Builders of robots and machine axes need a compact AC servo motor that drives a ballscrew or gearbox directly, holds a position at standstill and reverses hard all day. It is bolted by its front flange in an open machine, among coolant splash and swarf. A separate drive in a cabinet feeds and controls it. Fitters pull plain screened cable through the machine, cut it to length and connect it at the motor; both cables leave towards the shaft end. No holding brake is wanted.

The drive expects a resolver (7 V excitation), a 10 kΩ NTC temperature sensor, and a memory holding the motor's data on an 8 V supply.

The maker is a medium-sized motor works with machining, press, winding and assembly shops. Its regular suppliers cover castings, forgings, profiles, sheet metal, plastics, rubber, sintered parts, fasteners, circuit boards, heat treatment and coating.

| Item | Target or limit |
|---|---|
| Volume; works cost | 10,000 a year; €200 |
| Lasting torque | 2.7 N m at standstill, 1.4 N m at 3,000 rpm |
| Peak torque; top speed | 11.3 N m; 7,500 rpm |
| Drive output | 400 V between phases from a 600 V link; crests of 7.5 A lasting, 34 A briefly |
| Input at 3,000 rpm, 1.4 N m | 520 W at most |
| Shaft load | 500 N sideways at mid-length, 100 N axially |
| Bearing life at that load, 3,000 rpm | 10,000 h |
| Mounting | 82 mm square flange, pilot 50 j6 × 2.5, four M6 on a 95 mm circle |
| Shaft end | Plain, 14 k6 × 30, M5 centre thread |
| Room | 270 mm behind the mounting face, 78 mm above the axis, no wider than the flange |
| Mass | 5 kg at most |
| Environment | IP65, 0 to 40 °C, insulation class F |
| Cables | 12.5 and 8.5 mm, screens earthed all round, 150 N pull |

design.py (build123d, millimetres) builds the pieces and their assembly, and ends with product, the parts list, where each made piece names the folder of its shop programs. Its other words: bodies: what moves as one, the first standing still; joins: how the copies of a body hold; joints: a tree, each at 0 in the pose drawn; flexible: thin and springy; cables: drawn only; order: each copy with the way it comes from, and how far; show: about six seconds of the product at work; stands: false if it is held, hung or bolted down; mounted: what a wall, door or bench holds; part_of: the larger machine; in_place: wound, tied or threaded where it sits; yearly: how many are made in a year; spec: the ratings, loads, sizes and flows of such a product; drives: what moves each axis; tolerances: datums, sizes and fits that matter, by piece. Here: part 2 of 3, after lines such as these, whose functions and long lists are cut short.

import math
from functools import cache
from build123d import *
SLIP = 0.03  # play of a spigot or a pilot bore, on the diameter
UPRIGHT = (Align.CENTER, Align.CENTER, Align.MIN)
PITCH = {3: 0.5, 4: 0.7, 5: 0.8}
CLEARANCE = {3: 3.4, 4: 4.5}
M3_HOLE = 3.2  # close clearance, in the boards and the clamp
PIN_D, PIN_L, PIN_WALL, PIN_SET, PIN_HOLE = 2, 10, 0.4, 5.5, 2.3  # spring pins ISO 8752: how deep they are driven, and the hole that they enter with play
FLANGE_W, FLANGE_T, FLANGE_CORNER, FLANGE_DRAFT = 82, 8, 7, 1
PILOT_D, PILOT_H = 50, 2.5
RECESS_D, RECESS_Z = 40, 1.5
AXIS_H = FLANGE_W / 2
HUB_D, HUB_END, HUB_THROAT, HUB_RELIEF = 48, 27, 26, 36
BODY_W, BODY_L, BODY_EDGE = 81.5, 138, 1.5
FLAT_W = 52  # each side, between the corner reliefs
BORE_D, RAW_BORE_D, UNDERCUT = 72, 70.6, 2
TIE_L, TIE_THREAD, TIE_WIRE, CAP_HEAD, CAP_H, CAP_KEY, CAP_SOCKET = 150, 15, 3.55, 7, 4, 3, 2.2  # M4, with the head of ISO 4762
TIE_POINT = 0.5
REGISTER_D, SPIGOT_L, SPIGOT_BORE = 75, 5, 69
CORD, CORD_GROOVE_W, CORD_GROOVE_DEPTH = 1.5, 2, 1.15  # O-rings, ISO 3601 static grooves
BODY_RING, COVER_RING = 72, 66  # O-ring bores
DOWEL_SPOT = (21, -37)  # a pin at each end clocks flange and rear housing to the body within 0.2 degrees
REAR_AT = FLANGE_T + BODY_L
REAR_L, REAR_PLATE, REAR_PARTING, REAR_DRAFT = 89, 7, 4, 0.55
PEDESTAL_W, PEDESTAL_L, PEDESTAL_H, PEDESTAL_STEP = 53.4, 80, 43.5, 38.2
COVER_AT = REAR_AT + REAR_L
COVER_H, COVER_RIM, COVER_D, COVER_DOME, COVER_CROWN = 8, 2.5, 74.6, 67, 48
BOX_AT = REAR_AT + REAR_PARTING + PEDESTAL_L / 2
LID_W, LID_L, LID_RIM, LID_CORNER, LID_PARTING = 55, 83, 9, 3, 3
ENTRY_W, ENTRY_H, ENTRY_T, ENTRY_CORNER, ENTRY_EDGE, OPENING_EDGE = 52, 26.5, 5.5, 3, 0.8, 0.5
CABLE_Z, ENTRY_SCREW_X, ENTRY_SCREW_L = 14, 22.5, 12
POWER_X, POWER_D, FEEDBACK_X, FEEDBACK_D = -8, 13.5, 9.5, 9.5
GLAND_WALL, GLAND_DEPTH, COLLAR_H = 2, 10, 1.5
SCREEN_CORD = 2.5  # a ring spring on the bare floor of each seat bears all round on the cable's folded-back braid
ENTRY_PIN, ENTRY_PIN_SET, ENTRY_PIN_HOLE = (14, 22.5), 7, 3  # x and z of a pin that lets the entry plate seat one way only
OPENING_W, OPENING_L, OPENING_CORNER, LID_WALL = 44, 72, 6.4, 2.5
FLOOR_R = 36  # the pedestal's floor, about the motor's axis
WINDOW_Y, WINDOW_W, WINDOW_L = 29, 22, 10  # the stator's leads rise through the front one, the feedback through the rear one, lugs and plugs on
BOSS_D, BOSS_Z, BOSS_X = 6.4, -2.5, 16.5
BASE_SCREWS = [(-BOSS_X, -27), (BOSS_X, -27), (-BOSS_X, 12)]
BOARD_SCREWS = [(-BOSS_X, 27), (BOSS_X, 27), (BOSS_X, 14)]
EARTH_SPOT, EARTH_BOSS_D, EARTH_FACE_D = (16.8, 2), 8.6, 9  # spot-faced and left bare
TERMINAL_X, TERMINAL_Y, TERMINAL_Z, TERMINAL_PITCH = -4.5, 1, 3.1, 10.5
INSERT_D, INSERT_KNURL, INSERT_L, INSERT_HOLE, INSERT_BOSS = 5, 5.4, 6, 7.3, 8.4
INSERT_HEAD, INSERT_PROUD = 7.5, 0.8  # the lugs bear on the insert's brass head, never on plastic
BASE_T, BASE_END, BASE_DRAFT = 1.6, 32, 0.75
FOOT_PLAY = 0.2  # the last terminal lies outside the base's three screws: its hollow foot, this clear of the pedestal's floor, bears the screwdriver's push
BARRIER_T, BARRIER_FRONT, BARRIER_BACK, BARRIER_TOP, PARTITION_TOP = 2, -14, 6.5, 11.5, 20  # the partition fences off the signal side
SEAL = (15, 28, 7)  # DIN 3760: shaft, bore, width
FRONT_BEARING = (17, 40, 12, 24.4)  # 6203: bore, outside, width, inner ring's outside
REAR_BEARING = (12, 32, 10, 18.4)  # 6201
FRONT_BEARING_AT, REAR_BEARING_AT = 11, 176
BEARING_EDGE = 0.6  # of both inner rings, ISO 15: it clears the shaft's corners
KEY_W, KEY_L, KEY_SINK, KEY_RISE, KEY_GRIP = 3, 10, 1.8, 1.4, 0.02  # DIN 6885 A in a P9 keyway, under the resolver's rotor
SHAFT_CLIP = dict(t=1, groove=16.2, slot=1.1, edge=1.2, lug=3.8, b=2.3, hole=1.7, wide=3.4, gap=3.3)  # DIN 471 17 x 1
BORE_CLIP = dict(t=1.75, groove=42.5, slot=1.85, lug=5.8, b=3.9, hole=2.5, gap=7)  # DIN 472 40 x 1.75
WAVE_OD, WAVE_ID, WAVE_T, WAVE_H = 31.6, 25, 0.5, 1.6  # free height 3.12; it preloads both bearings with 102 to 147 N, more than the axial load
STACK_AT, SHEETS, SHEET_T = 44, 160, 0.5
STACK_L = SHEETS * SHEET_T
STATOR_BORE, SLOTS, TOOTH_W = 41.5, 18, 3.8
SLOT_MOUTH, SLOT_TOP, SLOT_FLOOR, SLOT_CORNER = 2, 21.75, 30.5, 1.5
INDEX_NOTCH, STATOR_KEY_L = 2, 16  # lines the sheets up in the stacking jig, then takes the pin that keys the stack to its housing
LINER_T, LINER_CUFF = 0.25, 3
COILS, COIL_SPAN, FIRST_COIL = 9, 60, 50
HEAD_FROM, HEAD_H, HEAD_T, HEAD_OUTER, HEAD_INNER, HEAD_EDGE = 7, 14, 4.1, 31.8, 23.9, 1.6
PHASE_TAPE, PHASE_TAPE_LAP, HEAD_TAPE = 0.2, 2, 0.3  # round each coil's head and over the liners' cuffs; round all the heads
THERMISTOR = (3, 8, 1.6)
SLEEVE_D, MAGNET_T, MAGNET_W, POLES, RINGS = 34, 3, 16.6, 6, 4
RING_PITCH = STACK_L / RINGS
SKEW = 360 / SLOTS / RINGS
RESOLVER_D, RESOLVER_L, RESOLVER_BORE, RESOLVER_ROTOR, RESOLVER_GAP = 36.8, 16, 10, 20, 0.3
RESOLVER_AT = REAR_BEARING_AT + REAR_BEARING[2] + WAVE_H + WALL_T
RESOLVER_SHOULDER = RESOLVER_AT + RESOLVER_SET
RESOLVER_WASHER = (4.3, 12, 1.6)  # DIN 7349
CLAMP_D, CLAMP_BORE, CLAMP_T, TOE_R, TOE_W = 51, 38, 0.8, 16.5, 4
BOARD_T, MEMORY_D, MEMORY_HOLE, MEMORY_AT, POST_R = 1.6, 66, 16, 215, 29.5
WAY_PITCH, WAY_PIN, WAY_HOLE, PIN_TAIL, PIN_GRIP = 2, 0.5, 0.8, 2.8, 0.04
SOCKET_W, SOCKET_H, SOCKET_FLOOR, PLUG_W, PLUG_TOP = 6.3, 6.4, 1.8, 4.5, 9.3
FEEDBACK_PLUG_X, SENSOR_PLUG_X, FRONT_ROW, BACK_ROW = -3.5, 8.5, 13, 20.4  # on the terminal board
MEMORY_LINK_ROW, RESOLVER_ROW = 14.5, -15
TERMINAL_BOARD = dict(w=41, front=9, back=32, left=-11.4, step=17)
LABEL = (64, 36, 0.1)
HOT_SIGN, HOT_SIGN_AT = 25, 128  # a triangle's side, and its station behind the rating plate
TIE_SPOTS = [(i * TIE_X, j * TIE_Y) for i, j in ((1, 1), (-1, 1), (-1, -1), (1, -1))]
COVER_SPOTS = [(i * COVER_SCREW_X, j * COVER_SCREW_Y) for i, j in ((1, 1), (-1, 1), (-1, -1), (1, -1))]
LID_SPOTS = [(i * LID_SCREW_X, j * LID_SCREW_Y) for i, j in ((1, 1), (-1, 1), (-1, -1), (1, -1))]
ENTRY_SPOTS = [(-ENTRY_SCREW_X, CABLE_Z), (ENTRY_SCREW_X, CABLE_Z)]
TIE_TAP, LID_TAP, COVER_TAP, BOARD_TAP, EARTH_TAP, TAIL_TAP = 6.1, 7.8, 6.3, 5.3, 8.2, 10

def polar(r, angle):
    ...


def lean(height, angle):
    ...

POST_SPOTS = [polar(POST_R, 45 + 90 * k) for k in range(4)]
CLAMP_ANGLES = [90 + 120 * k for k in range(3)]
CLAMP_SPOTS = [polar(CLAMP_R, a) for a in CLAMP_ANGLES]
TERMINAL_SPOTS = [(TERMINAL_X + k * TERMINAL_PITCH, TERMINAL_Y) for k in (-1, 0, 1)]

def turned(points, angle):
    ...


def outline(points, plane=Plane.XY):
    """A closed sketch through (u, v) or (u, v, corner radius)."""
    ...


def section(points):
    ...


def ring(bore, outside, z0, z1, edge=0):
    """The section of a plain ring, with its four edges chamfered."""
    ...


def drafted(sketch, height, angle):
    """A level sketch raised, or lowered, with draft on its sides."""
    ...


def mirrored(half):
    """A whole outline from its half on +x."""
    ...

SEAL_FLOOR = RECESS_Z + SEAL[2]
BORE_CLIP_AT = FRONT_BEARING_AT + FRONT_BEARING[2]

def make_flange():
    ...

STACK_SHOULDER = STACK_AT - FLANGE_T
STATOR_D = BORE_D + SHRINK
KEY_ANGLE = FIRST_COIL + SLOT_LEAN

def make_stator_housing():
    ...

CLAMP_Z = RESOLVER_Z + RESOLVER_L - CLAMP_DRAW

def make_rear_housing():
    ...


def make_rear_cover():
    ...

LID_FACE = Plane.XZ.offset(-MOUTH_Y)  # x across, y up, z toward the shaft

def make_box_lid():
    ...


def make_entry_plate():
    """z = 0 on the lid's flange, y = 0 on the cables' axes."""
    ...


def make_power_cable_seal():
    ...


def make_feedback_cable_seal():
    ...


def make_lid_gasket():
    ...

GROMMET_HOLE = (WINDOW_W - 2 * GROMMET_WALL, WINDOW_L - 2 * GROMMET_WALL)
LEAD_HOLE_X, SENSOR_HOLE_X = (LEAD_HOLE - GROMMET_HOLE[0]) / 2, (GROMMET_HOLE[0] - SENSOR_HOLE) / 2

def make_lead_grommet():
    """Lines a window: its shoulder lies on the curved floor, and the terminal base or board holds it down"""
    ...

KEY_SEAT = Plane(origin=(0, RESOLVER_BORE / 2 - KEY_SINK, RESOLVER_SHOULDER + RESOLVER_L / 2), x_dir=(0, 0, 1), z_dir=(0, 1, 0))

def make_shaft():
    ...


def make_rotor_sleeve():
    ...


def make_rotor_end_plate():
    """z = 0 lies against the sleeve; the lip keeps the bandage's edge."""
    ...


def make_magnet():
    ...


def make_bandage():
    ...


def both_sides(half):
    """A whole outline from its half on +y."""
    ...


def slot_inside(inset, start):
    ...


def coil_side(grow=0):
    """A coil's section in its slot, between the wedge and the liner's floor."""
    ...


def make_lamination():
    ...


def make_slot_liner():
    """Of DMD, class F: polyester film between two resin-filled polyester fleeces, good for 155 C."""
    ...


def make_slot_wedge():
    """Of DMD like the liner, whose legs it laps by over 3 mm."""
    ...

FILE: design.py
@cache
def coil_head(grow=0):
    """From the liners' cuffs up: two legs, and a bow that runs from outside to inside past its neighbours; z = 0 on the stack's end."""
    with BuildPart() as head:
        with BuildSketch(Plane.XY.offset(HEAD_FROM - grow)):
            with BuildLine(mode=Mode.PRIVATE) as path:
                ThreePointArc(polar(HEAD_OUTER, -2), polar((HEAD_OUTER + HEAD_INNER) / 2, COIL_SPAN / 2), polar(HEAD_INNER, COIL_SPAN + 2))
            SlotArc(path.edge(), HEAD_T + 2 * grow)
        extrude(amount=HEAD_H - HEAD_FROM + 2 * grow)
        fillet(head.edges().group_by(Axis.Z)[-1], HEAD_EDGE + grow)
        for angle, r in ((0, HEAD_OUTER - 0.2), (COIL_SPAN, HEAD_INNER + 0.2)):
            slot, half = Plane.XY.rotated((0, 0, angle)), HEAD_T / 2 - 0.55 + grow
            neck = both_sides([(r - half, half, 1), (r + half, half, 1)])
            loft([outline(coil_side(1.5 * grow), slot.offset(LINER_CUFF)), outline(neck, slot.offset(HEAD_FROM))], ruled=True)
    return head.part


FRONT_HEAD = Rot(0, 0, COIL_SPAN) * Rot(180, 0, 0)


def make_coil():
    """33 turns of 0.8 wire as one bundle: two sides in their slots, and a head at each end"""
    with BuildPart() as coil:
        for angle in (0, COIL_SPAN):
            extrude(outline(coil_side(), Plane.XY.rotated((0, 0, angle)).offset(-LINER_CUFF)), amount=STACK_L + 2 * LINER_CUFF)
        with Locations(FRONT_HEAD, Pos(0, 0, STACK_L)):
            add(coil_head())
    return coil.part


def make_phase_tape():
    """Wound round one coil's head and down over its two cuffs, so that two layers part it from the next phase and one from earth."""
    with BuildPart() as tape:
        add(coil_head(PHASE_TAPE))
        for angle in (0, COIL_SPAN):
            lap = Plane.XY.rotated((0, 0, angle)).offset(LINER_CUFF - PHASE_TAPE_LAP)
            extrude(outline(slot_inside(-PHASE_TAPE, SLOT_TOP - PHASE_TAPE), lap), amount=PHASE_TAPE_LAP + PHASE_TAPE)
            extrude(outline(slot_inside(0, SLOT_TOP), lap), amount=PHASE_TAPE_LAP, mode=Mode.SUBTRACT)
        add(coil_head(), mode=Mode.SUBTRACT)
    return tape.part


def make_head_tape():
    """Wound round all the heads at one end, between them and the housing."""
    bore = 2 * (HEAD_OUTER + PHASE_TAPE) + HEAD_T
    with BuildPart() as tape:
        revolve(ring(bore, bore + 2 * HEAD_TAPE, 0, HEAD_H), Axis.Z)
    return tape.part


def make_thermistor():
    with BuildPart() as sensor:
        Box(*THERMISTOR, align=UPRIGHT)
        fillet(sensor.edges().group_by(Axis.Z)[-1], 0.7)
    return sensor.part


# ================================================================ Resolver clamp, terminal base and boards
def clamp_opening():
    """Six flats with round corners; a toe stands on every other flat, midway between two screws."""
    flat, corner = CLAMP_BORE / 2, CLAMP_BORE / 2 / math.cos(math.radians(30))
    third = [*both_sides([(flat, TOE_W / 2, 0.5), (TOE_R, TOE_W / 2, 1)]), (*polar(corner, 30), 13), (*polar(corner, 90), 13)]
    return [point for angle in CLAMP_ANGLES for point in turned(third, angle + 60)]


def make_resolver_clamp():
    """A spring ring. It is drawn flat as stamped; fitted, its arcs lift at the toes by the draw"""
    with BuildPart() as clamp:
        with BuildSketch():
            Circle(CLAMP_D / 2)
            add(outline(clamp_opening()), mode=Mode.SUBTRACT)
            with Locations(*CLAMP_SPOTS):
                Circle(M3_HOLE / 2, mode=Mode.SUBTRACT)
        extrude(amount=CLAMP_T)
    return clamp.part


NOTCH_X, NOTCH_Y = GROMMET_HOLE[0] / 2 + 0.6, WINDOW_Y - GROMMET_HOLE[1] / 2 - 0.6  # base and board leave their windows open
BARRIER_XS = [TERMINAL_X + k * TERMINAL_PITCH / 2 for k in (-3, -1, 1, 3)]
BASE_TOP = BOSS_Z + BASE_T
INSERT_SEAT = TERMINAL_Z - INSERT_PROUD
INSERT_BOSS_END = INSERT_SEAT - INSERT_HOLE - BASE_T


def base_cores():
    """Pockets from below, where the inner barriers meet the inserts' blocks."""
    with BuildPart() as cores:
        with BuildSketch(Plane.XY.offset(BOSS_Z)):
            with Locations(*[(x, TERMINAL_Y + 1) for x in BARRIER_XS[1:-1]]):
                SlotOverall(INSERT_BOSS, 1.8, rotation=90)
        extrude(amount=INSERT_SEAT - BASE_T - BOSS_Z, taper=2)
    return cores.part


def base_foot():
    """Carries the wall of the last insert's boss on down to the pedestal's curved floor."""
    outer, deep = INSERT_BOSS / 2 - lean(BOSS_Z - INSERT_BOSS_END, 2), 2 * BASE_T
    inner, slope = outer - BASE_T, lean(deep, 2)
    with BuildPart() as skirt:
        revolve(section([(inner, 0), (outer, 0), (outer - slope, -deep), (inner + slope, -deep)]), Axis.Z)
    with BuildPart() as foot:
        with Locations((*TERMINAL_SPOTS[-1], INSERT_BOSS_END)):
            add(skirt.part)
        with Locations((0, 0, -PEDESTAL_H)):
            Cylinder(FLOOR_R + FOOT_PLAY, OPENING_L, rotation=(90, 0, 0), mode=Mode.SUBTRACT)
    return foot.part


def make_terminal_base():
    """In the box's coordinates: a plate, three lanes between barriers, and a block for the insert at the end of each"""
    left, right = BARRIER_XS[0] - BARRIER_T / 2 - 0.2, BARRIER_XS[-1] + BARRIER_T / 2 + 0.1
    back, tab, long = BARRIER_BACK + BARRIER_T / 2 + 0.3, BASE_SCREWS[2], BARRIER_BACK + BARRIER_T / 2 - BARRIER_FRONT
    horn = [(-left, -22, 1), (-left, 3.5 - BASE_END, 2), (-left - 3.5, -BASE_END, 2), (NOTCH_X, -BASE_END, 1), (NOTCH_X, -NOTCH_Y, 1)]
    with BuildPart() as base:
        plate = [(right, back, 1), (right, -22, 1), *mirrored(horn)[:-1], (left, tab[1] + 4, 2), (tab[0] + 4, tab[1] + 4, 2), (tab[0] + 4, back, 1)]
        add(drafted(outline(plate, Plane.XY.offset(BOSS_Z)), BASE_T, BASE_DRAFT))
        for xs, top in ((BARRIER_XS[:-1], BARRIER_TOP), (BARRIER_XS[-1:], PARTITION_TOP)):
            with BuildSketch(Plane.XY.offset(BASE_TOP), mode=Mode.PRIVATE) as walls:
                with Locations(*[(x, BARRIER_FRONT + long / 2) for x in xs]):
                    Rectangle(BARRIER_T, long)
                if top == PARTITION_TOP:
                    with Locations((TERMINAL_X, BARRIER_BACK)):
                        Rectangle(3 * TERMINAL_PITCH + BARRIER_T, BARRIER_T)
            add([drafted(wall, top - BASE_TOP, BASE_DRAFT) for wall in walls.sketch.faces()])
        with BuildSketch(Plane.XY.offset(BASE_TOP), mode=Mode.PRIVATE) as block:
            with Locations((TERMINAL_X, TERMINAL_Y - INSERT_BOSS / 2)):
                Rectangle(3 * TERMINAL_PITCH, BARRIER_BACK - TERMINAL_Y + INSERT_BOSS / 2, align=(Align.CENTER, Align.MIN))
        add(drafted(block.sketch, INSERT_SEAT - BASE_TOP, BASE_DRAFT))
        roots = base.edges().filter_by(Plane.XY).filter_by_position(Axis.Z, BASE_TOP - 0.01, BASE_TOP + 0.01)
        fillet(roots.filter_by(lambda e: BARRIER_XS[0] + 0.1 < e.center().X < BARRIER_XS[-1] - 0.1 and BARRIER_FRONT - 0.1 < e.center().Y < BARRIER_BACK), 0.4)
        with BuildSketch(Plane.XY.offset(BOSS_Z)):
            with Locations(*TERMINAL_SPOTS):
                Circle(INSERT_BOSS / 2)
        extrude(amount=INSERT_BOSS_END - BOSS_Z, taper=2)
        add(base_foot())
        add(base_cores(), mode=Mode.SUBTRACT)
        with Locations(*[(x, y, INSERT_SEAT) for x, y in TERMINAL_SPOTS]):
            Hole(INSERT_D / 2, INSERT_HOLE)
        with Locations(*[(x, y, BASE_TOP) for x, y in BASE_SCREWS]):
            Hole(CLEARANCE[3] / 2, BASE_T)
    return base.part


def ways(count, x=0, y=0):
    """The pins of a connector in the order of their numbers: odd ones in the front row."""
    columns = count // 2
    return [(x + (k - (columns - 1) / 2) * WAY_PITCH, y + side * WAY_PITCH / 2) for k in range(columns) for side in (-1, 1)]


def make_terminal_board():
    w, front, back, left, step = TERMINAL_BOARD.values()
    horn = [(w / 2, back - 3), (w / 2 - 3, back), (NOTCH_X, back), (NOTCH_X, NOTCH_Y, 1)]
    signal = [pin for y in (FRONT_ROW, BACK_ROW) for pin in ways(10, FEEDBACK_PLUG_X, y) + ways(4, SENSOR_PLUG_X, y)]
    with BuildPart() as board:
        extrude(outline([(w / 2, front), *mirrored(horn), (-w / 2, step), (left, step, 1), (left, front)]), amount=BOARD_T)
        for spots, d in ((BOARD_SCREWS, M3_HOLE), (signal, WAY_HOLE)):
            with Locations(*spots):
                Hole(d / 2)
    return board.part


def make_memory_board():
    with BuildPart() as board:
        with BuildSketch():
            Circle(MEMORY_D / 2)
            Circle(MEMORY_HOLE / 2, mode=Mode.SUBTRACT)
        extrude(amount=BOARD_T)
        for spots, d in ((POST_SPOTS, M3_HOLE), (ways(10, 0, MEMORY_LINK_ROW) + ways(6, 0, RESOLVER_ROW), WAY_HOLE)):
            with Locations(*spots):
                Hole(d / 2)
    return board.part


def make_tie_screw():
    """Class 10.9, tightened to 2 kN: 3.9 kN when hot, against over 6 kN that strip the flange's thread at the shortest grip.
    Longer than the stock sizes: its shank stays at the wire's size, and the thread is rolled up from it. Its point clears the tap's lead."""
    wire, run_out = TIE_WIRE / 2, TIE_THREAD - TIE_L
    return cap_screw([(wire, 0, 0.2), (wire, run_out), (2, run_out), (2, TIE_POINT - TIE_L), (2 - TIE_POINT, -TIE_L), (0, -TIE_L)], CAP_H, CAP_KEY)


# ================================================================ Bought parts
def ball_track(bore, outside, width, play=0):
    with BuildSketch(Plane.XZ) as track:
        with Locations(((bore + outside) / 4, width / 2)):
            Circle(0.145 * (outside - bore) + play)
    return track.sketch


def bearing_inner(bore, outside, width, land):
    with BuildPart() as inner:
        revolve(ring(bore, land, 0, width, BEARING_EDGE), Axis.Z)
        revolve(ball_track(bore, outside, width, 0.02), Axis.Z, mode=Mode.SUBTRACT)
    return inner.part


def bearing_outer(bore, outside, width, land):
    a, b, rim = land / 2 + 0.2, outside / 2, outside / 2 - 0.13 * (outside - bore)
    with BuildPart() as outer:
        revolve(section([(a, 0.3), (rim, 0.3), (rim, 0), (b - 0.3, 0), (b, 0.3), (b, width - 0.3), (b - 0.3, width), (rim, width), (rim, width - 0.3), (a, width - 0.3)]), Axis.Z)
        revolve(ball_track(bore, outside, width), Axis.Z)
    return outer.part


def make_shaft_seal():
    """The air side lies on z = 0. Rim, sprung lip and dust lip are drawn as fitted, without insert and spring"""
    r, h, w = SEAL[0] / 2, (SEAL[1] - SEAL[0]) / 2, SEAL[2]
    rim = [(0.93, 0), (1, 0.1), (1, 0.9), (0.93, 1), (0.76, 1), (0.72, 0.95), (0.72, 0.28)]
    lip = [(0.3, 0.28), (0.25, 0.42), (0.3, 0.56), (0.3, 0.76), (0.36, 0.8), (0.36, 0.88), (0.3, 0.95), (0.23, 0.95), (0, 0.72), (0.205, 0.28), (0.21, 0.2), (0, 0.1), (0, 0.04),
           (0.25, 0.02), (0.32, 0.12), (0.55, 0.12), (0.62, 0)]
    with BuildPart() as seal:
        revolve(section([(r + a * h, b * w) for a, b in rim] + [(r + a * w, b * w) for a, b in lip]), Axis.Z)
    return seal.part


def o_ring(bore, thick=CORD):
    with BuildPart() as cord:
        Torus((bore + thick) / 2, thick / 2)
    return cord.part


def screen_spring(d):
    return o_ring(d + 2 * (GLAND_WALL - SCREEN_CORD), SCREEN_CORD)


def spring_pin(length):
    """ISO 8752, as fitted, up from z = 0; its slot faces +y."""
    r, lead = PIN_D / 2, 0.45
    with BuildPart() as pin:
        revolve(section([(r - PIN_WALL, 0), (r - PIN_WALL / 2, 0), (r, lead), (r, length - lead), (r - PIN_WALL / 2, length), (r - PIN_WALL, length)]), Axis.Z)
        Box(0.24, PIN_D, length, align=(Align.CENTER, Align.MIN, Align.MIN), mode=Mode.SUBTRACT)
    return pin.part


def make_resolver_key():
    with BuildPart() as key:
        with BuildSketch():
            SlotOverall(KEY_L, KEY_W)
        extrude(amount=KEY_W)
        chamfer(key.edges().group_by(Axis.Z)[0] + key.edges().group_by(Axis.Z)[-1], 0.2)
    return key.part


def make_insert():
    """Down from z = 0, the face of its head. Its knurl melts into the wall of the hole, and is drawn at the hole's size"""
    with BuildPart() as insert:
        revolve(ring(4, INSERT_HEAD, -INSERT_PROUD, 0), Axis.Z)
        revolve(ring(4, INSERT_D, -INSERT_PROUD - INSERT_L, -INSERT_PROUD), Axis.Z)
    return insert.part


def make_wave_washer():
    wave = (WAVE_H - WAVE_T) / 2
    rims = [Edge.make_spline([(*polar(d / 2, a), wave + wave * math.cos(math.radians(3 * a))) for a in range(0, 360, 10)], periodic=True) for d in (WAVE_ID, WAVE_OD)]
    with BuildPart() as washer:
        extrude(Face.make_surface_from_curves(*rims), amount=WAVE_T, dir=(0, 0, 1))
    return washer.part


def make_bore_circlip():
    t, groove, _, lug, b, hole, gap = BORE_CLIP.values()
    outer = groove / 2
    reach, across = outer - lug + hole, gap / 2 + hole
    turn = math.asin(across / reach)
    with BuildPart() as clip:
        with BuildSketch() as flat:
            Circle(outer + b)
            with Locations((0, -0.2 * b)):
                Circle(outer - 0.8 * b, mode=Mode.SUBTRACT)
            with Locations(Rot(0, 0, math.degrees(turn))):
                with Locations((-gap / 4, -outer)):
                    Rectangle(2 * hole + gap / 2, 2 * lug)
            mirror(about=Plane.YZ)
            Circle(outer, mode=Mode.INTERSECT)
            Rectangle(gap, 2 * outer, align=(Align.CENTER, Align.MAX), mode=Mode.SUBTRACT)
            fillet(flat.vertices(), 0.2 * b)
            with Locations(*[(side * across, -reach * math.cos(turn)) for side in (-1, 1)]):
                Circle(hole / 2, mode=Mode.SUBTRACT)
        extrude(amount=t)
    return clip.part


def make_shaft_circlip():
    t, groove, _, _, lug, b, hole, wide, gap = SHAFT_CLIP.values()
    inner, across = groove / 2, (gap + wide) / 2
    with BuildPart() as clip:
        with BuildSketch() as flat:
            with Locations((0, 0.2 * b)):
                Circle(inner + 0.8 * b)
            with Locations((-across, -0.6 * inner), (across, -0.6 * inner)):
                Rectangle(wide, inner + lug, align=(Align.CENTER, Align.MAX))
            Circle(inner + lug, mode=Mode.INTERSECT)
            Circle(inner, mode=Mode.SUBTRACT)
            Rectangle(gap, inner + 2 * lug, align=(Align.CENTER, Align.MAX), mode=Mode.SUBTRACT)
            fillet(flat.vertices(), 0.15 * b)
            down = math.sqrt((inner + lug - hole) ** 2 - across**2)
            with Locations((-across, -down), (across, -down)):
                Circle(hole / 2, mode=Mode.SUBTRACT)
        extrude(amount=t)
    return clip.part


def make_resolver_stator():
    with BuildPart() as stator:
        revolve(ring(RESOLVER_ROTOR + 2 * RESOLVER_GAP, RESOLVER_D, 0, RESOLVER_L, 0.3), Axis.Z)
    return stator.part


def make_resolver_rotor():
    with BuildPart() as rotor:
        revolve(ring(RESOLVER_BORE, RESOLVER_ROTOR, 0, RESOLVER_L, 0.3), Axis.Z)
        Box(KEY_W, RESOLVER_BORE / 2 + KEY_RISE, RESOLVER_L, align=(Align.CENTER, Align.MIN, Align.MIN), mode=Mode.SUBTRACT)
    return rotor.part


def washer(bore, outside, thick):
    with BuildPart() as disc:
        revolve(ring(bore, outside, 0, thick), Axis.Z)
    return disc.part


LOCK_T = 0.9


def make_spring_washer():
    """DIN 127 B for M4, pressed flat."""
    with BuildPart() as disc:
        revolve(ring(4.1, 7.6, 0, LOCK_T), Axis.Z, 352)
    return disc.part


def shank(d, length):
    return [(d / 2, 0), (d / 2, 0.12 * d - length), (0.38 * d, -length), (0, -length)]


def pan_screw(d, length):
    """ISO 7045."""
    head, high = {3: (5.6, 2.4), 4: (8, 3.1)}[d]
    with BuildPart() as screw:
        revolve(section([(0, high), (0.29 * head, high, d / 2), (head / 2, 0.5 * high, d / 4), (head / 2, 0), *shank(d, length)]), Axis.Z)
        for turn in (0, 90):
            extrude(outline([(-0.55 * d, high), (-0.15 * d, 0.3 * high), (0.15 * d, 0.3 * high), (0.55 * d, high)], Plane.XZ.rotated((0, 0, turn))), amount=0.11 * d, both=True, mode=Mode.SUBTRACT)
    return screw.part


def cap_screw(body, high, key):
    with BuildPart() as screw:
        revolve(section([(0, high), (CAP_HEAD / 2 - 0.35, high), (CAP_HEAD / 2, high - 0.4), (CAP_HEAD / 2, 0), *body]), Axis.Z)
        with BuildSketch(Plane.XY.offset(high)):
            RegularPolygon(key / 2, 6, major_radius=False)
        extrude(amount=-CAP_SOCKET, mode=Mode.SUBTRACT)
    return screw.part


def make_entry_plate_screw():
    """DIN 7984."""
    return cap_screw(shank(4, ENTRY_SCREW_L), 2.8, 2.5)


def plug_length(count):
    return count / 2 * WAY_PITCH + 0.4


def signal_socket(count):
    """z = 0 on the board; it is walled all round, and the slot in its front wall takes the plug's key."""
    with BuildPart() as socket:
        Box(plug_length(count) + 2.25, SOCKET_W, SOCKET_H, align=UPRIGHT)
        with BuildSketch(Plane.XY.offset(SOCKET_FLOOR)):
            Rectangle(plug_length(count), PLUG_W)
            Rectangle(WAY_PITCH + 0.2, SOCKET_W, align=(Align.CENTER, Align.MAX))
        extrude(amount=SOCKET_H, mode=Mode.SUBTRACT)
        with Locations(*[(x, y, -PIN_TAIL) for x, y in ways(count)]):
            Box(WAY_PIN, WAY_PIN, PIN_TAIL + SOCKET_H - 0.6, align=UPRIGHT)
    return socket.part


def signal_plug(count):
    with BuildPart() as plug:
        with BuildSketch(Plane.XY.offset(SOCKET_FLOOR)):
            Rectangle(plug_length(count), PLUG_W)
            Rectangle(WAY_PITCH, SOCKET_W / 2 - 0.1, align=(Align.CENTER, Align.MAX))
        extrude(amount=PLUG_TOP - SOCKET_FLOOR)
        with Locations(*ways(count)):
            Box(WAY_PIN, WAY_PIN - PIN_GRIP, SOCKET_H, align=UPRIGHT, mode=Mode.SUBTRACT)
    return plug.part


LUG_T, LUG_BARREL, LUG_END = 0.75, 3.3, 11


def make_phase_lug():
    """A bare crimp ring for M4; the wire leaves along +x."""
    with BuildPart() as lug:
        with BuildSketch():
            Circle(4)
            Rectangle(6.8, 2.8, align=(Align.MIN, Align.CENTER))
            Circle(4.3 / 2, mode=Mode.SUBTRACT)
        extrude(amount=LUG_T)
        with BuildSketch(Plane.YZ.offset(LUG_END)):
            with Locations((0, LUG_BARREL / 2 + 0.02)):
                Circle(LUG_BARREL / 2)
                Circle(LUG_BARREL / 2 - LUG_T, mode=Mode.SUBTRACT)
        extrude(amount=-4.8)
    return lug.part


def make_rating_plate():
    with BuildPart() as plate:
        with BuildSketch():
            RectangleRounded(*LABEL[:2], 2)
        extrude(amount=LABEL[2])
    return plate.part


def make_hot_surface_sign():
    foot, tip = -HOT_SIGN * math.sqrt(3) / 6, HOT_SIGN * math.sqrt(3) / 3
    with BuildPart() as sign:
        extrude(outline([(-HOT_SIGN / 2, foot, 2), (HOT_SIGN / 2, foot, 2), (0, tip, 2)]), amount=LABEL[2])
    return sign.part


# ================================================================ Places
MOTOR = Location(Plane(origin=(0, 0, AXIS_H), x_dir=(-1, 0, 0), z_dir=(0, 1, 0)))
BOX = Pos(0, BOX_AT, AXIS_H + PEDESTAL_H)
ENTRY = BOX * Location(LID_FACE) * Pos(0, CABLE_Z)
SIGNALS = BOX * Pos(0, 0, BOSS_Z + BOARD_T)
EARTH = BOX * Pos(*EARTH_SPOT, BOSS_Z)
LUGS = [BOX * Pos(x, y, TERMINAL_Z + LUG_T) * Rot(0, 0, -90) * Rot(180, 0, 0) for x, y in TERMINAL_SPOTS]  # barrel down, so that the drive's lug lies flat on top


def station(z, turn=0, x=0, y=0):
    return MOTOR * Pos(x, y, z) * Rot(0, 0, turn)


MEMORY = station(MEMORY_AT + BOARD_T)
HEAD_AT = STACK_AT + STACK_L + HEAD_H
COIL_ANGLES = [FIRST_COIL + k * 360 / COILS for k in range(COILS)]
SLOT_ANGLES = [FIRST_COIL + k * 360 / SLOTS for k in range(SLOTS)]
SENSOR_COIL = 2
SENSOR = station(HEAD_AT + PHASE_TAPE, COIL_ANGLES[SENSOR_COIL] + COIL_SPAN / 2) * Pos((HEAD_OUTER + HEAD_INNER) / 2, 0) * Rot(0, 0, 13)

if __name__ == "__main__":
    lamination, liner, wedge, coil, magnet = make_lamination(), make_slot_liner(), make_slot_wedge(), make_coil(), make_magnet()
    end_plate, tie_screw, body_ring, pin = make_rotor_end_plate(), make_tie_screw(), o_ring(BODY_RING), spring_pin(PIN_L)
    clamp_screw, board_screw, cover_screw, lid_screw = pan_screw(3, 5), pan_screw(3, 6), pan_screw(3, 8), pan_screw(3, 16)
    entry_screw, terminal_screw, lock_washer, insert, lug = make_entry_plate_screw(), pan_screw(4, 8), make_spring_washer(), make_insert(), make_phase_lug()
    sensor_socket, feedback_socket, link_plug = signal_socket(4), signal_socket(10), signal_plug(10)
    phase_tape, head_tape, grommet = make_phase_tape(), make_head_tape(), make_lead_grommet()
    assembly = Compound(children=[
        station(0) * make_flange(),  # Flange-1
        station(FLANGE_T) * make_stator_housing(),  # Stator housing-1
        station(REAR_AT) * make_rear_housing(),  # Rear housing-1
        station(COVER_AT) * make_rear_cover(),  # Rear cover-1
        BOX * make_box_lid(),  # Box lid-1
        ENTRY * make_entry_plate(),  # Entry plate-1
        ENTRY * Pos(POWER_X, 0, SCREEN_CORD - GLAND_DEPTH) * make_power_cable_seal(),  # Power cable seal-1
        ENTRY * Pos(FEEDBACK_X, 0, SCREEN_CORD - GLAND_DEPTH) * make_feedback_cable_seal(),  # Feedback cable seal-1
        ENTRY * Pos(POWER_X, 0, SCREEN_CORD / 2 - GLAND_DEPTH) * screen_spring(POWER_D),  # Power screen ring-1
        ENTRY * Pos(FEEDBACK_X, 0, SCREEN_CORD / 2 - GLAND_DEPTH) * screen_spring(FEEDBACK_D),  # Feedback screen ring-1
        *[station(z, 0, *DOWEL_SPOT) * pin for z in (FLANGE_T - PIN_SET, REAR_AT + PIN_SET - PIN_L)],  # Locating pin
        BOX * Location(LID_FACE) * Pos(*ENTRY_PIN, -ENTRY_PIN_SET) * pin,  # Locating pin-3
        BOX * make_lid_gasket(),  # Lid gasket-1
        *[station(STACK_AT + k * SHEET_T, FIRST_COIL) * lamination for k in range(SHEETS)],  # Stator lamination
        *[station(STACK_AT, a) * liner for a in SLOT_ANGLES],  # Slot liner
        *[station(STACK_AT, a) * wedge for a in SLOT_ANGLES],  # Slot wedge
        *[station(STACK_AT, a) * coil for a in COIL_ANGLES],  # Stator coil
        *[station(z, a) * end * phase_tape for z, end in ((STACK_AT, FRONT_HEAD), (STACK_AT + STACK_L, Pos())) for a in COIL_ANGLES],  # Phase tape
        *[station(z) * head_tape for z in (STACK_AT - HEAD_H, STACK_AT + STACK_L)],  # Winding head tape
        SENSOR * make_thermistor(),  # Thermistor-1
        station(STACK_AT + STACK_L - STATOR_KEY_L, KEY_ANGLE) * Pos(STATOR_D / 2, 0) * spring_pin(STATOR_KEY_L),  # Stator key pin-1
        station(0) * make_shaft(),  # Shaft-1
        station(0) * Location(KEY_SEAT) * make_resolver_key(),  # Resolver key-1
        station(STACK_AT) * make_rotor_sleeve(),  # Rotor sleeve-1
        station(STACK_AT) * Rot(180, 0, 0) * end_plate,  # Rotor end plate-1
        station(STACK_AT + STACK_L) * end_plate,  # Rotor end plate-2
        *[station(STACK_AT + j * RING_PITCH, j * SKEW + k * 360 / POLES) * magnet for j in range(RINGS) for k in range(POLES)],  # Rotor magnet
        station(STACK_AT) * make_bandage(),  # Rotor bandage-1
        station(FRONT_BEARING_AT) * bearing_inner(*FRONT_BEARING),  # Front bearing inner ring-1
        station(FRONT_BEARING_AT) * bearing_outer(*FRONT_BEARING),  # Front bearing outer ring-1
        station(REAR_BEARING_AT) * bearing_inner(*REAR_BEARING),  # Rear bearing inner ring-1
        station(REAR_BEARING_AT) * bearing_outer(*REAR_BEARING),  # Rear bearing outer ring-1
        station(BORE_CLIP_AT) * make_bore_circlip(),  # Bore circlip-1
        station(FRONT_BEARING_AT - SHAFT_CLIP["t"]) * make_shaft_circlip(),  # Shaft circlip-1
        station(REAR_BEARING_AT + REAR_BEARING[2]) * make_wave_washer(),  # Wave washer-1
        station(RECESS_Z) * make_shaft_seal(),  # Shaft seal-1
        *[station(z) * body_ring for z in (FLANGE_T + SPIGOT_L / 2, REAR_AT - SPIGOT_L / 2)],  # Housing O-ring
        station(COVER_AT - SPIGOT_L / 2) * o_ring(COVER_RING),  # Cover O-ring-1
        *[station(REAR_AT + REAR_PLATE, 0, x, y) * tie_screw for x, y in TIE_SPOTS],  # Tie screw
        station(RESOLVER_AT) * make_resolver_stator(),  # Resolver stator-1
        station(RESOLVER_SHOULDER) * make_resolver_rotor(),  # Resolver rotor-1
        station(RESOLVER_SHOULDER + RESOLVER_L) * washer(*RESOLVER_WASHER),  # Resolver washer-1
        station(RESOLVER_SHOULDER + RESOLVER_L + RESOLVER_WASHER[2]) * terminal_screw,  # Resolver screw, thread lock-1
        station(REAR_AT + CLAMP_Z) * make_resolver_clamp(),  # Resolver clamp-1
        *[station(REAR_AT + CLAMP_Z + CLAMP_T, 0, x, y) * clamp_screw for x, y in CLAMP_SPOTS],  # Clamp screw, thread lock
        station(MEMORY_AT) * make_memory_board(),  # Memory board-1
        *[MEMORY * Pos(x, y) * board_screw for x, y in POST_SPOTS],  # Board screw, thread lock
        MEMORY * Pos(0, RESOLVER_ROW) * signal_socket(6),  # Resolver socket-1
        MEMORY * Pos(0, RESOLVER_ROW) * signal_plug(6),  # Resolver plug-1
        MEMORY * Pos(0, MEMORY_LINK_ROW) * Rot(0, 0, 180) * feedback_socket,  # Feedback socket-1
        MEMORY * Pos(0, MEMORY_LINK_ROW) * Rot(0, 0, 180) * link_plug,  # Link plug-1
        *[BOX * Pos(0, y) * grommet for y in (-WINDOW_Y, WINDOW_Y)],  # Lead grommet
        BOX * Pos(0, 0, BOSS_Z) * make_terminal_board(),  # Terminal board-1
        BOX * make_terminal_base(),  # Terminal base-1
        *[SIGNALS * Pos(x, y) * board_screw for x, y in BOARD_SCREWS + BASE_SCREWS],  # Board screw, thread lock
        *[SIGNALS * Pos(SENSOR_PLUG_X, y) * sensor_socket for y in (BACK_ROW, FRONT_ROW)],  # Sensor socket
        SIGNALS * Pos(SENSOR_PLUG_X, BACK_ROW) * signal_plug(4),  # Thermistor plug-1
        *[SIGNALS * Pos(FEEDBACK_PLUG_X, y) * feedback_socket for y in (BACK_ROW, FRONT_ROW)],  # Feedback socket
        SIGNALS * Pos(FEEDBACK_PLUG_X, BACK_ROW) * link_plug,  # Link plug-2
        *[BOX * Pos(x, y, TERMINAL_Z) * insert for x, y in TERMINAL_SPOTS],  # Terminal insert
        *[place * lug for place in LUGS],  # Phase lug
        *[BOX * Pos(x, y, TERMINAL_Z + LUG_T) * lock_washer for x, y in TERMINAL_SPOTS],  # Spring washer
        *[BOX * Pos(x, y, TERMINAL_Z + LUG_T + LOCK_T) * terminal_screw for x, y in TERMINAL_SPOTS],  # Terminal screw
        EARTH * lock_washer,  # Spring washer-4
        EARTH * Pos(0, 0, LOCK_T) * terminal_screw,  # Earth screw-1
        *[station(COVER_AT + COVER_RIM, 0, x, y) * cover_screw for x, y in COVER_SPOTS],  # Cover screw, thread lock
        *[BOX * Pos(x, y, LID_RIM) * lid_screw for x, y in LID_SPOTS],  # Lid screw
        *[ENTRY * Pos(x, 0, ENTRY_T) * entry_screw for x, _ in ENTRY_SPOTS],  # Entry plate screw
        Pos(BODY_W / 2, FLANGE_T + BODY_L / 2, AXIS_H) * Location(Plane.YZ) * make_rating_plate(),  # Rating plate-1
        Pos(BODY_W / 2, HOT_SIGN_AT, AXIS_H) * Location(Plane.YZ) * make_hot_surface_sign(),  # Hot surface sign-1
    ])

# ================================================================ Wiring
# The drive stands in a cabinet. The motor is sold without its two cables. Their ring lugs and crimped contacts pass the openings one by one,
# the contacts are then pushed into their plugs, and the lid slides down the cables last.
# Power: three phases from the drive's 600 V link, with crests of 7.5 A lasting and 34 A briefly. Each core runs straight down its lane, and its lug is screwed onto
# the lug of a 1.5 mm2 PTFE lead (M4, 1.2 N m, good for 40 A); coils in star. Barriers give 8 mm of creepage between the phases and to the signal side.
# Earth: the lug of the drive's earth core goes under the earth screw, on the rear housing's bare spot face; no plug or track lies in its way.
# Screens: each cable's braid is folded back under its screen ring, in the lid's bare seat; the lid's screws draw its bare rim onto the bare pedestal.
# The feedback cable's sleeved pairs take the lane beyond the partition to the front row of sockets.
# Thermistor: read by the drive at 5 V, 1 mA: sensor socket 2, terminal board, thermistor plug, two leads in glass-silicone sleeves for 4 kV.
# Resolver: excited by the drive at 7 V, 50 mA, sine and cosine back: feedback socket 3, terminal board, link, memory board, resolver plug, six leads.
# Memory: 8 V, 10 mA, clock and data from the drive, by the same link; its board makes 5 V.
# There is no brake, fan, fuse or stop button in the motor: the drive has the fuses, limits the current and cuts the torque.
UP, DOWN, AFT, FORE, LEFT = (0, 0, 1), (0, 0, -1), (0, 1, 0), (0, -1, 0), (-1, 0, 0)
PHASE_LEAD, SENSOR_LEAD, SIGNAL_LEAD, COIL_LINK = 2.1, 1.4, 0.9, 1


def spot(place, x=0, y=0, z=0):
    return tuple(round(v, 2) for v in (place * Pos(x, y, z)).position)


def lead(d, colour, *way):
    return {"d": d, "finish": f"{colour} plastic", "through": [["frame", list(p), list(heading)] for p, heading in way]}


def on_head(angle, r, above=0):
    return spot(station(HEAD_AT + above), *polar(r, angle))


def round_axis(angle):
    return -polar(1, angle + 90)[0], 0, polar(1, angle + 90)[1]


def coil_link(a0, r0, a1, r1, above):
    """A sleeved wire that rises from one coil's end, runs round the head and comes down on the next."""
    turn = 9
    return lead(COIL_LINK, "yellow", (on_head(a0, r0), AFT), (on_head(a0 + turn, r0, above), round_axis(a0 + turn)),
                (on_head(a1 - turn, r1, above), round_axis(a1 - turn)), (on_head(a1, r1), FORE))


def phase_lead(k, colour):
    across, rise, bend, lane = LEAD_HOLE_X - 1.3 + (k - 1) * 3.7, -WINDOW_Y - 2.2, 6.6, TERMINAL_SPOTS[k][0]
    dip = [(spot(BOX, across, rise - bend, -10 - bend), AFT)] if k == 1 else []  # the middle lead starts level with its window
    return lead(PHASE_LEAD, colour, (on_head(COIL_ANGLES[k], HEAD_OUTER - 0.3), AFT), *dip, (spot(BOX, across, rise, -10), UP), (spot(BOX, across, rise, -4), UP),
                (spot(BOX, across + (lane - across) * 0.25, rise + 7.3, 3.3), ((lane - across) * 0.06, 1, 0)), (spot(LUGS[k], LUG_END, 0, LUG_BARREL / 2), AFT))


def thermistor_lead(k):
    """Along the foot of the partition, one above the other."""
    across, rise, lane, high = SENSOR_HOLE_X, -WINDOW_Y + 1.3 - 2.6 * k, BARRIER_XS[-1] + 2.1, BOSS_Z + BOARD_T + PLUG_TOP + 5
    x, y = ways(4, SENSOR_PLUG_X, BACK_ROW)[k]
    return lead(SENSOR_LEAD, "white", (spot(SENSOR, 0, 1.5 - 3 * k, THERMISTOR[2]), AFT), (spot(BOX, across, rise, -11), UP), (spot(BOX, across, rise, -2), UP),
                (spot(BOX, lane, BARRIER_FRONT - 2, 6 + 2 * k), AFT), (spot(BOX, lane, TERMINAL_Y, 8 + 2 * k), (0, 1, 0.3)), (spot(BOX, x + 10 + 2 * k, y - 5 - 2 * k, high + 1.5 * k), AFT),
                (spot(BOX, x + 5, y, high), LEFT), (spot(SIGNALS, x, y, PLUG_TOP), DOWN))


def link_lead(k):
    """The harness is made and tested with both its plugs on; its ten wires lie side by side in the window."""
    (u, v), (x, y) = ways(10)[k], ways(10, FEEDBACK_PLUG_X, BACK_ROW)[k]
    across, rise, bend = LEAD_HOLE_X + (k - 4.5) * 1.2, WINDOW_Y + 1, 4 + v
    return lead(SIGNAL_LEAD, "grey" if k else "red", (spot(MEMORY, -u, MEMORY_LINK_ROW - v, PLUG_TOP), AFT), (spot(MEMORY, -u - v / 2, MEMORY_LINK_ROW + 4, PLUG_TOP + bend), UP),
                (spot(BOX, across, rise, -11), UP), (spot(BOX, across, rise, -1), UP), (spot(SIGNALS, across, rise, PLUG_TOP), UP),
                (spot(SIGNALS, (x + across) / 2, (rise + y) / 2, PLUG_TOP + (rise - y) / 2), FORE), (spot(SIGNALS, x, y, PLUG_TOP), DOWN))


def resolver_lead(k, colour):
    (x, y), across, through = ways(6, 0, RESOLVER_ROW)[k], (k - 2.5) * 1.2, -5
    return lead(SIGNAL_LEAD, colour, (spot(station(RESOLVER_AT + RESOLVER_L), across, -11.5), AFT), (spot(MEMORY, across, through), AFT), (spot(MEMORY, across, through, PLUG_TOP), AFT),
                (spot(MEMORY, (x + across) / 2, (through + y) / 2, PLUG_TOP + (through - y) / 2), DOWN), (spot(MEMORY, x, y, PLUG_TOP), FORE))


COIL_ENDS = [a + COIL_SPAN for a in COIL_ANGLES]
cables = [
    *[phase_lead(k, colour) for k, colour in enumerate(("brown", "black", "grey"))],
    *[coil_link(COIL_ENDS[k], HEAD_INNER + 0.3, COIL_ANGLES[k + 3], HEAD_OUTER - 0.3, 3.8 + 0.4 * (k % 2)) for k in range(COILS - 3)],
    *[coil_link(COIL_ENDS[k], HEAD_INNER + 0.3, COIL_ENDS[k + 1] - 3, HEAD_INNER + 0.6, 3.6) for k in (COILS - 3, COILS - 2)],  # the star point
    *[thermistor_lead(k) for k in (0, 1)],
    *[link_lead(k) for k in range(10)],
    *[resolver_lead(k, colour) for k, colour in enumerate(("red", "black", "yellow", "blue", "white", "brown"))],
]


# ================================================================ Product
def copies(name, count, first=1):
    return [f"{name}-{k}" for k in range(first, first + count)]


def put(what, way=None, travel=30):
    step = {"put": [what] if isinstance(what, str) else what}
    return {**step, "from": list(way), "travel": travel} if way else step


def threads(d, depth, spots, plane=Plane.XY):
    return [{"male": False, "d": d, "pitch": PITCH[d], "from": spot(Location(plane), x, y), "to": spot(Location(plane), x, y, -depth)} for x, y in spots]


def fit(d, z, size, position=None, ra=0.8):
    return {"at": [d / 2, 0, z], "size": size, "ra": ra, **({"position": position} if position else {})}


def level(x, y, z, within):
    return {"at": [x, y, z], "place": within}


def minitek(what, grams):
    return bought(f"connector {what}, Amphenol Minitek 2 mm, keyed, 2 A, 125 C", "PA6", "black plastic", grams)


def bought(name, material, finish, grams, **more):
    return {"bought": name, "material": material, "finish": finish, "grams": grams, **more}


PAINT, DIE_CAST = "#34373d paint", "aluminium A380"
SHEET_NAMES, LINERS, WEDGES = copies("Stator lamination", SHEETS), copies("Slot liner", SLOTS), copies("Slot wedge", SLOTS)
COIL_NAMES, HEAD_TAPES, MAGNETS = copies("Stator coil", COILS), copies("Winding head tape", 2), copies("Rotor magnet", POLES * RINGS)
PHASE_TAPES, INSERTS, PINS = copies("Phase tape", 2 * COILS), copies("Terminal insert", 3), copies("Locating pin", 3)
RESOLVER = "brushless resolver, size 15, one speed, 7 V, ratio 0.5, 155 C, bore 10 with keyway"
RESOLVER_SCREW, CLAMP_SCREWS = "Resolver screw, thread lock-1", copies("Clamp screw, thread lock", 3)
MEMORY_SOCKETS = ["Resolver socket-1", "Feedback socket-1"]
TERMINAL_SOCKETS = [*copies("Sensor socket", 2), *copies("Feedback socket", 2, 2)]
PLUGS = [("Resolver plug-1", "Resolver socket-1"), ("Link plug-1", "Feedback socket-1"), ("Link plug-2", "Feedback socket-2"), ("Thermistor plug-1", "Sensor socket-1")]

product = {
    "name": "AC servo motor with resolver, 82 mm flange, 2.7 N m",
    "yearly": 10000,
    "pieces": {
        "Flange": {"folder": "flange", "material": DIE_CAST, "finish": "aluminium", "threads": threads(4, TIE_TAP, TIE_SPOTS, Plane.XY.offset(FLANGE_T))},
        "Stator housing": {"folder": "stator_housing", "material": "aluminium 6063-T6", "finish": PAINT},
        "Rear housing": {"folder": "rear_housing", "material": DIE_CAST, "finish": PAINT},
        "Rear cover": {"folder": "rear_cover", "material": DIE_CAST, "finish": PAINT},
        "Box lid": {"folder": "box_lid", "material": DIE_CAST, "finish": PAINT},
        "Entry plate": {"folder": "entry_plate", "material": DIE_CAST, "finish": PAINT},
        "Power cable seal": {"folder": "power_cable_seal", "material": "rubber NBR", "finish": "black rubber"},
        "Feedback cable seal": {"folder": "feedback_cable_seal", "material": "rubber NBR", "finish": "black rubber"},
        "Lid gasket": {"folder": "lid_gasket", "material": "rubber NBR", "finish": "black rubber"},
        "Lead grommet": {"folder": "lead_grommet", "material": "rubber NBR", "finish": "black rubber"},
        "Stator lamination": {"folder": "stator_lamination", "material": "electrical steel M400-50A", "finish": "steel"},
        # liners and wedges are of DMD, class F, whose film and fleeces are all polyester
        "Slot liner": {"folder": "slot_liner", "material": "PET", "finish": "#efe8d0 plastic"},
        "Slot wedge": {"folder": "slot_wedge", "material": "PET", "finish": "#efe8d0 plastic"},
        "Shaft": {"folder": "shaft", "material": "steel C45", "finish": "bright steel"},
        "Rotor sleeve": {"folder": "rotor_sleeve", "material": "free-cutting steel 11SMnPb30", "finish": "steel"},
        "Rotor end plate": {"folder": "rotor_end_plate", "material": "aluminium 6061-T6", "finish": "aluminium"},
        "Resolver clamp": {"folder": "resolver_clamp", "material": "stainless spring steel 301", "finish": "steel", "flexible": True},
        "Terminal base": {"folder": "terminal_base", "material": "PBT-GF30 V0", "finish": "#8d9092 plastic"},
        "Tie screw": {"folder": "tie_screw", "material": "bolt steel 23MnB4", "finish": "blackened steel",  # black zinc
                      "threads": [{"male": True, "d": 4, "pitch": PITCH[4], "from": [0, 0, TIE_THREAD - TIE_L], "to": [0, 0, -TIE_L]}]},
        "Memory board": {"folder": "memory_board", "material": "FR4", "finish": "green plastic"},
        "Terminal board": {"folder": "terminal_board", "material": "FR4", "finish": "green plastic"},
        # wire and tapes are bought by the reel, and wound by the maker
        "Stator coil": bought("enamelled copper winding wire 0.8 mm, class 200, 33 turns, set in resin", "copper", "copper", 42),
        "Phase tape": bought("glass cloth and polyimide insulating tape, class F, 6 kV, wound to 0.2 mm and set in resin", "glass fibre and epoxy", "#d9a441 plastic", 0.35),
        "Winding head tape": bought("glass cloth insulating tape, class F, wound to 0.3 mm and set in resin", "glass fibre and epoxy", "#efe8d0 plastic", 1.5),
        "Thermistor": bought("NTC thermistor 10 k in a double insulating sleeve, 4 kV, 200 C", "epoxy", "black plastic", 0.1),
        "Rotor magnet": bought("arc magnet NdFeB N35SH, R20 x R17 x 16.6 x 19.9, nickel plated", "neodymium", "nickel", 7.7),
        "Rotor bandage": bought("glass fibre banding tape with epoxy, 0.25 mm", "glass fibre and epoxy", "#c9b26b plastic", 4.5),
        # both bearings are of clearance C3, for their k5 seats and the warm shaft, sealed and greased for life, and each is one unit with its balls
        "Front bearing inner ring": {"bought": "BEARING 6203"},
        "Front bearing outer ring": {"bought": "BEARING 6203"},
        "Rear bearing inner ring": {"bought": "BEARING 6201"},
        "Rear bearing outer ring": {"bought": "BEARING 6201"},
        "Bore circlip": bought("bore circlip DIN 472 40 x 1.75, groove 42.5 x 1.85", "spring steel", "blackened spring steel", 5),
        "Shaft circlip": bought("shaft circlip DIN 471 17 x 1, groove 16.2 x 1.1", "spring steel", "blackened spring steel", 0.8),
        "Wave washer": bought(f"wave spring washer for bearing 6201, {WAVE_OD} x {WAVE_ID} x {WAVE_T}, free height 3.12, over 100 N at 2.1 and at most 150 N at 1.65", "spring steel", "bright steel", 1.15, flexible=True),
        "Shaft seal": bought("rotary shaft seal 15 x 28 x 7, type AS, FKM", "rubber FKM", "black rubber", 7),
        "Housing O-ring": {"bought": f"ORING {BODY_RING}x{CORD}"},
        "Cover O-ring": {"bought": f"ORING {COVER_RING}x{CORD}"},
        "Resolver stator": bought(RESOLVER, "stainless steel", "steel", 62),
        "Resolver rotor": bought(RESOLVER, "stainless steel", "steel", 24),
        "Resolver key": bought(f"parallel key DIN6885 A {KEY_W} x {KEY_W} x {KEY_L}, steel C45", "steel C45", "bright steel", 0.66),
        "Locating pin": bought(f"slotted spring pin ISO 8752 {PIN_D} x {PIN_L}, heavy duty, 2.82 kN", "spring steel", "oiled spring steel", 0.146, flexible=True),
        "Stator key pin": bought(f"slotted spring pin ISO 8752 {PIN_D} x {STATOR_KEY_L}, heavy duty, 2.82 kN", "spring steel", "oiled spring steel", 0.23, flexible=True),
        "Resolver washer": bought("heavy washer DIN 7349 M4, 4.3 x 12 x 1.6, zinc steel", "steel", "zinc steel", 1.2),
        "Resolver screw, thread lock": {"bought": "ISO7045 M4x8"},
        "Clamp screw, thread lock": {"bought": "ISO7045 M3x5"},
        "Board screw, thread lock": {"bought": "ISO7045 M3x6"},
        "Cover screw, thread lock": {"bought": "ISO7045 M3x8", "finish": "blackened steel"},
        "Lid screw": {"bought": "ISO7045 M3x16", "finish": "blackened steel"},
        "Entry plate screw": bought(f"low head socket cap screw DIN 7984 M4x{ENTRY_SCREW_L}", "steel", "blackened steel", 1.7,
                                    threads=[{"male": True, "d": 4, "pitch": PITCH[4], "from": [0, 0, 0], "to": [0, 0, -ENTRY_SCREW_L]}]),
        "Earth screw": {"bought": "ISO7045 M4x8"},
        "Terminal screw": {"bought": "ISO7045 M4x8"},
        "Terminal insert": bought(f"headed brass heat-set insert M4 x {INSERT_L}, head {INSERT_HEAD} x {INSERT_PROUD}, knurled {INSERT_KNURL} for a hole of {INSERT_D}",
                                  "brass", "brass", 0.57, threads=threads(4, INSERT_PROUD + INSERT_L, [(0, 0)])),
        "Spring washer": bought("spring lock washer M4, DIN 127 B, 4.1 x 7.6 x 0.9", "spring steel", "zinc steel", 0.2),
        "Phase lug": bought("bare crimp ring terminal M4, 0.5-1.5 mm2", "copper, tinned", "tin", 0.6),
        "Power screen ring": bought("EMC contact ring of canted coil, tinned bronze, bore 12.5, section 2.5", "phosphor bronze", "tin", 0.5),
        "Feedback screen ring": bought("EMC contact ring of canted coil, tinned bronze, bore 8.5, section 2.5", "phosphor bronze", "tin", 0.4),
        "Sensor socket": minitek("header, shrouded, 2 x 2", 0.3),
        "Thermistor plug": minitek("plug with crimp contacts, 2 x 2", 0.2),
        "Feedback socket": minitek("header, shrouded, 2 x 5", 0.6),
        "Link plug": minitek("plug with crimp contacts, 2 x 5", 0.5),
        "Resolver socket": minitek("header, shrouded, 2 x 3", 0.4),
        "Resolver plug": minitek("plug with crimp contacts, 2 x 3", 0.3),
        "Rating plate": bought("self-adhesive aluminium foil label 64 x 36", "aluminium", "aluminium", 0.6),
        "Hot surface sign": bought(f"self-adhesive polyester sign ISO 7010 W017, hot surface, side {HOT_SIGN}, good for 150 C", "PET", "yellow plastic", 0.04),
    },
    "bodies": {
        "frame": ["Flange-1"],
        "rotor": ["Shaft-1", "Rotor sleeve-1", *copies("Rotor end plate", 2), *MAGNETS, "Rotor bandage-1", "Front bearing inner ring-1", "Rear bearing inner ring-1",
                  "Shaft circlip-1", "Resolver key-1", "Resolver rotor-1", "Resolver washer-1", RESOLVER_SCREW],
    },
    "joins": [
        *[[a, b, "glue"] for a, b in zip(SHEET_NAMES, SHEET_NAMES[1:])],  # bonding varnish
        *[[sheet, "Stator housing-1", "press"] for sheet in SHEET_NAMES[round(UNDERCUT / SHEET_T):]],  # the housing is shrunk onto the whole stack at 150 C
        *[[liner, SHEET_NAMES[SHEETS // 2], "glue"] for liner in LINERS],  # the impregnating resin bonds each liner to every sheet
        *[[coil, names[(2 * k + side) % SLOTS], "glue"] for k, coil in enumerate(COIL_NAMES) for side in (0, 3) for names in (LINERS, WEDGES)],
        *[[tape, sheet, "glue"] for tape, sheet in zip(HEAD_TAPES, (SHEET_NAMES[0], SHEET_NAMES[-1]))],  # the resin bonds it to the coils as well
        *[[tape, COIL_NAMES[k % COILS], "glue"] for k, tape in enumerate(PHASE_TAPES)],
        ["Thermistor-1", PHASE_TAPES[COILS + SENSOR_COIL], "glue"],
        ["Stator key pin-1", "Stator housing-1", "press"],  # it bears the peak torque, 315 N, if the shrink fit lets go in an overload
        *[[pin, part, "press"] for pin, part in zip(PINS, ("Flange-1", "Rear housing-1", "Box lid-1"))],
        *[[insert, "Terminal base-1", "press"] for insert in INSERTS],  # pressed in hot
        ["Lid gasket-1", "Box lid-1", "glue"],
        ["Resolver key-1", "Shaft-1", "press"],
        ["Rating plate-1", "Stator housing-1", "glue"],
        ["Hot surface sign-1", "Stator housing-1", "glue"],
        *[[part, "Shaft-1", "press"] for part in ("Rotor sleeve-1", *copies("Rotor end plate", 2))],  # shrunk on hot, before the magnets are magnetised
        *[[part, "Shaft-1", "press"] for part in ("Front bearing inner ring-1", "Rear bearing inner ring-1")],
        *[[magnet, "Rotor sleeve-1", "glue"] for magnet in MAGNETS],
        *[["Rotor bandage-1", plate, "glue"] for plate in copies("Rotor end plate", 2)],  # its epoxy bonds it to the magnets as well
        ["Shaft seal-1", "Flange-1", "press"],
        ["Bore circlip-1", "Flange-1", "snap"],
        ["Shaft circlip-1", "Shaft-1", "snap"],
        *[[socket, "Memory board-1", "solder"] for socket in MEMORY_SOCKETS],
        *[[socket, "Terminal board-1", "solder"] for socket in TERMINAL_SOCKETS],
        *[[plug, socket, "press"] for plug, socket in PLUGS],  # sprung contacts and a catch hold each plug, which pulls off by hand
    ],
    "joints": [{"name": "shaft", "type": "hinge", "on": "frame", "moves": "rotor", "at": [0, FRONT_BEARING_AT + FRONT_BEARING[2] / 2, AXIS_H], "axis": list(FORE)}],
    "drives": [{"joint": "shaft", "by": ["Stator coil-1", "Rotor sleeve-1"], "rated": 2.7, "peak": 11.3, "speed": 7500 * 6, "brake": False}],
    "cables": cables,
    "order": [
        {"group": "wound stator", "steps": [
            put(SHEET_NAMES[0]),
            *[put(sheet, AFT, 1) for sheet in SHEET_NAMES[1:]],
            put(LINERS, AFT, 84),
            put(WEDGES, AFT, 87),
            *[{"put": [coil], "in_place": "wound"} for coil in COIL_NAMES],  # wound on forms, and pushed in together with the wedges
            *[{"put": [tape], "in_place": "wound"} for tape in PHASE_TAPES],
            put("Thermistor-1", AFT, 10),
            {"put": HEAD_TAPES, "in_place": "wound"}]},
        {"group": "body", "steps": [put("Stator housing-1"), put("@wound stator", AFT, 120), put("Stator key pin-1", AFT, 40)]},
        {"group": "magnet rotor", "steps": [
            put("Shaft-1"),
            put("Rotor end plate-1", AFT, 175),
            put("Rotor sleeve-1", AFT, 170),
            *[put(MAGNETS[j * POLES:(j + 1) * POLES], AFT, 170) for j in range(RINGS)],
            put("Rotor end plate-2", AFT, 90),
            {"put": ["Rotor bandage-1"], "in_place": "wound"},
            put(["Rear bearing inner ring-1", "Rear bearing outer ring-1"], AFT, 40),
            put("Resolver key-1", UP, 5)]},
        {"group": "rear shield", "steps": [put("Rear housing-1"), put(PINS[1], FORE, 10), put("Housing O-ring-2", FORE, 10), put("Wave washer-1", FORE, 55)]},
        {"group": "memory", "steps": [put("Memory board-1"), put(MEMORY_SOCKETS, AFT, 10)]},
        {"group": "signals", "steps": [put("Terminal board-1"), put(TERMINAL_SOCKETS, UP, 10)]},
        {"group": "terminals", "steps": [put("Terminal base-1"), put(INSERTS, UP, 25)]},
        {"group": "lid", "steps": [put("Box lid-1"), put("Lid gasket-1", DOWN, 5), put(PINS[2], FORE, 10)]},
        {"group": "cover", "steps": [put("Rear cover-1"), put("Cover O-ring-1", FORE, 10)]},
        put("Flange-1"),
        put(PINS[0], AFT, 25),
        put("Housing O-ring-1", AFT, 25),
        put(["Front bearing inner ring-1", "Front bearing outer ring-1"], AFT, 25),
        put("Bore circlip-1", AFT, 10),
        put("@magnet rotor", AFT, 65),
        put("Shaft circlip-1", FORE, 45),
        put("Shaft seal-1", FORE, 45),
        put("@body", AFT, 205),
        put("@rear shield", AFT, 75),
        put(copies("Tie screw", 4), AFT, 245),
        put(["Resolver stator-1", "Resolver rotor-1"], AFT, 50),
        put("Resolver washer-1", AFT, 35),
        put(RESOLVER_SCREW, AFT, 40),
        put("Resolver clamp-1", AFT, 35),
        put(CLAMP_SCREWS, AFT, 40),
        put("@memory", AFT, 30),
        put(copies("Board screw, thread lock", 4), AFT, 30),
        put(copies("Lead grommet", 2), UP, 15),  # over the stator's leads, with their lugs and plug on
        put("@signals", UP, 15),
        put("@terminals", UP, 15),
        put(copies("Board screw, thread lock", 6, 5), UP, 25),
        put(copies("Phase lug", 3), UP, 25),
        put(copies("Spring washer", 4), UP, 25),
        put([*copies("Terminal screw", 3), "Earth screw-1"], UP, 30),
        put(["Thermistor plug-1", "Link plug-2"], UP, 20),
        put(["Resolver plug-1", "Link plug-1"], AFT, 25),  # the link's plug drops through the rear grommet
        put("@cover", AFT, 15),
        put(copies("Cover screw, thread lock", 4), AFT, 15),
        put("@lid", UP, 30),
        put(copies("Lid screw", 4), UP, 35),
        put(["Power screen ring-1", "Feedback screen ring-1"], FORE, 15),
        put(["Power cable seal-1", "Feedback cable seal-1"], FORE, 10),
        put("Entry plate-1", FORE, 10),
        put(copies("Entry plate screw", 2), FORE, 20),
        put("Rating plate-1", (1, 0, 0), 10),
        put("Hot surface sign-1", (1, 0, 0), 10),
    ],
    "show": [{"move": {"shaft": 90}, "seconds": 0.8}, {"move": {"shaft": 180}, "seconds": 0.8}, {"move": {"shaft": 1080}, "seconds": 2.4, "steady": True},
             {"move": {"shaft": 0}, "seconds": 2}],
    # the faces along the axis keep the wave washer's preload, and the resolver's rotor within 0.25 of its stator, cold and warm
    "tolerances": {
        "Flange": {"general": "ISO 2768-mK", "datums": [[0, FLAT_W * 0.6, 0], [PILOT_D / 2, 0, -PILOT_H / 2]],
                   "features": [fit(PILOT_D, -PILOT_H / 2, "js6"), fit(FRONT_BEARING[1], FRONT_BEARING_AT + 6, "H6", 0.03), fit(SEAL[1], SEAL_FLOOR - 3, "H8", 0.05),
                                fit(REGISTER_D - SLIP, FLANGE_T + 1, "h7", 0.03), level(FLANGE_W / 2 - 1.5, 0, FLANGE_T, 0.03), level(HUB_RELIEF / 2 + 1, 0, FRONT_BEARING_AT, 0.03)]},
        "Stator housing": {"general": "ISO 2768-mK", "datums": [[0, BODY_W / 2 - 1, BODY_L], [BORE_D / 2, 0, BODY_L / 2]],
                           "features": [fit(BORE_D, BODY_L / 2, "JS6"), *(fit(REGISTER_D, z, "H7", 0.05) for z in (SPIGOT_L - 1, BODY_L - SPIGOT_L + 1)),
                                        level(0, BODY_W / 2 - 1, 0, 0.05), level(BORE_D / 2 - 0.3, 0, STACK_SHOULDER, 0.1)]},
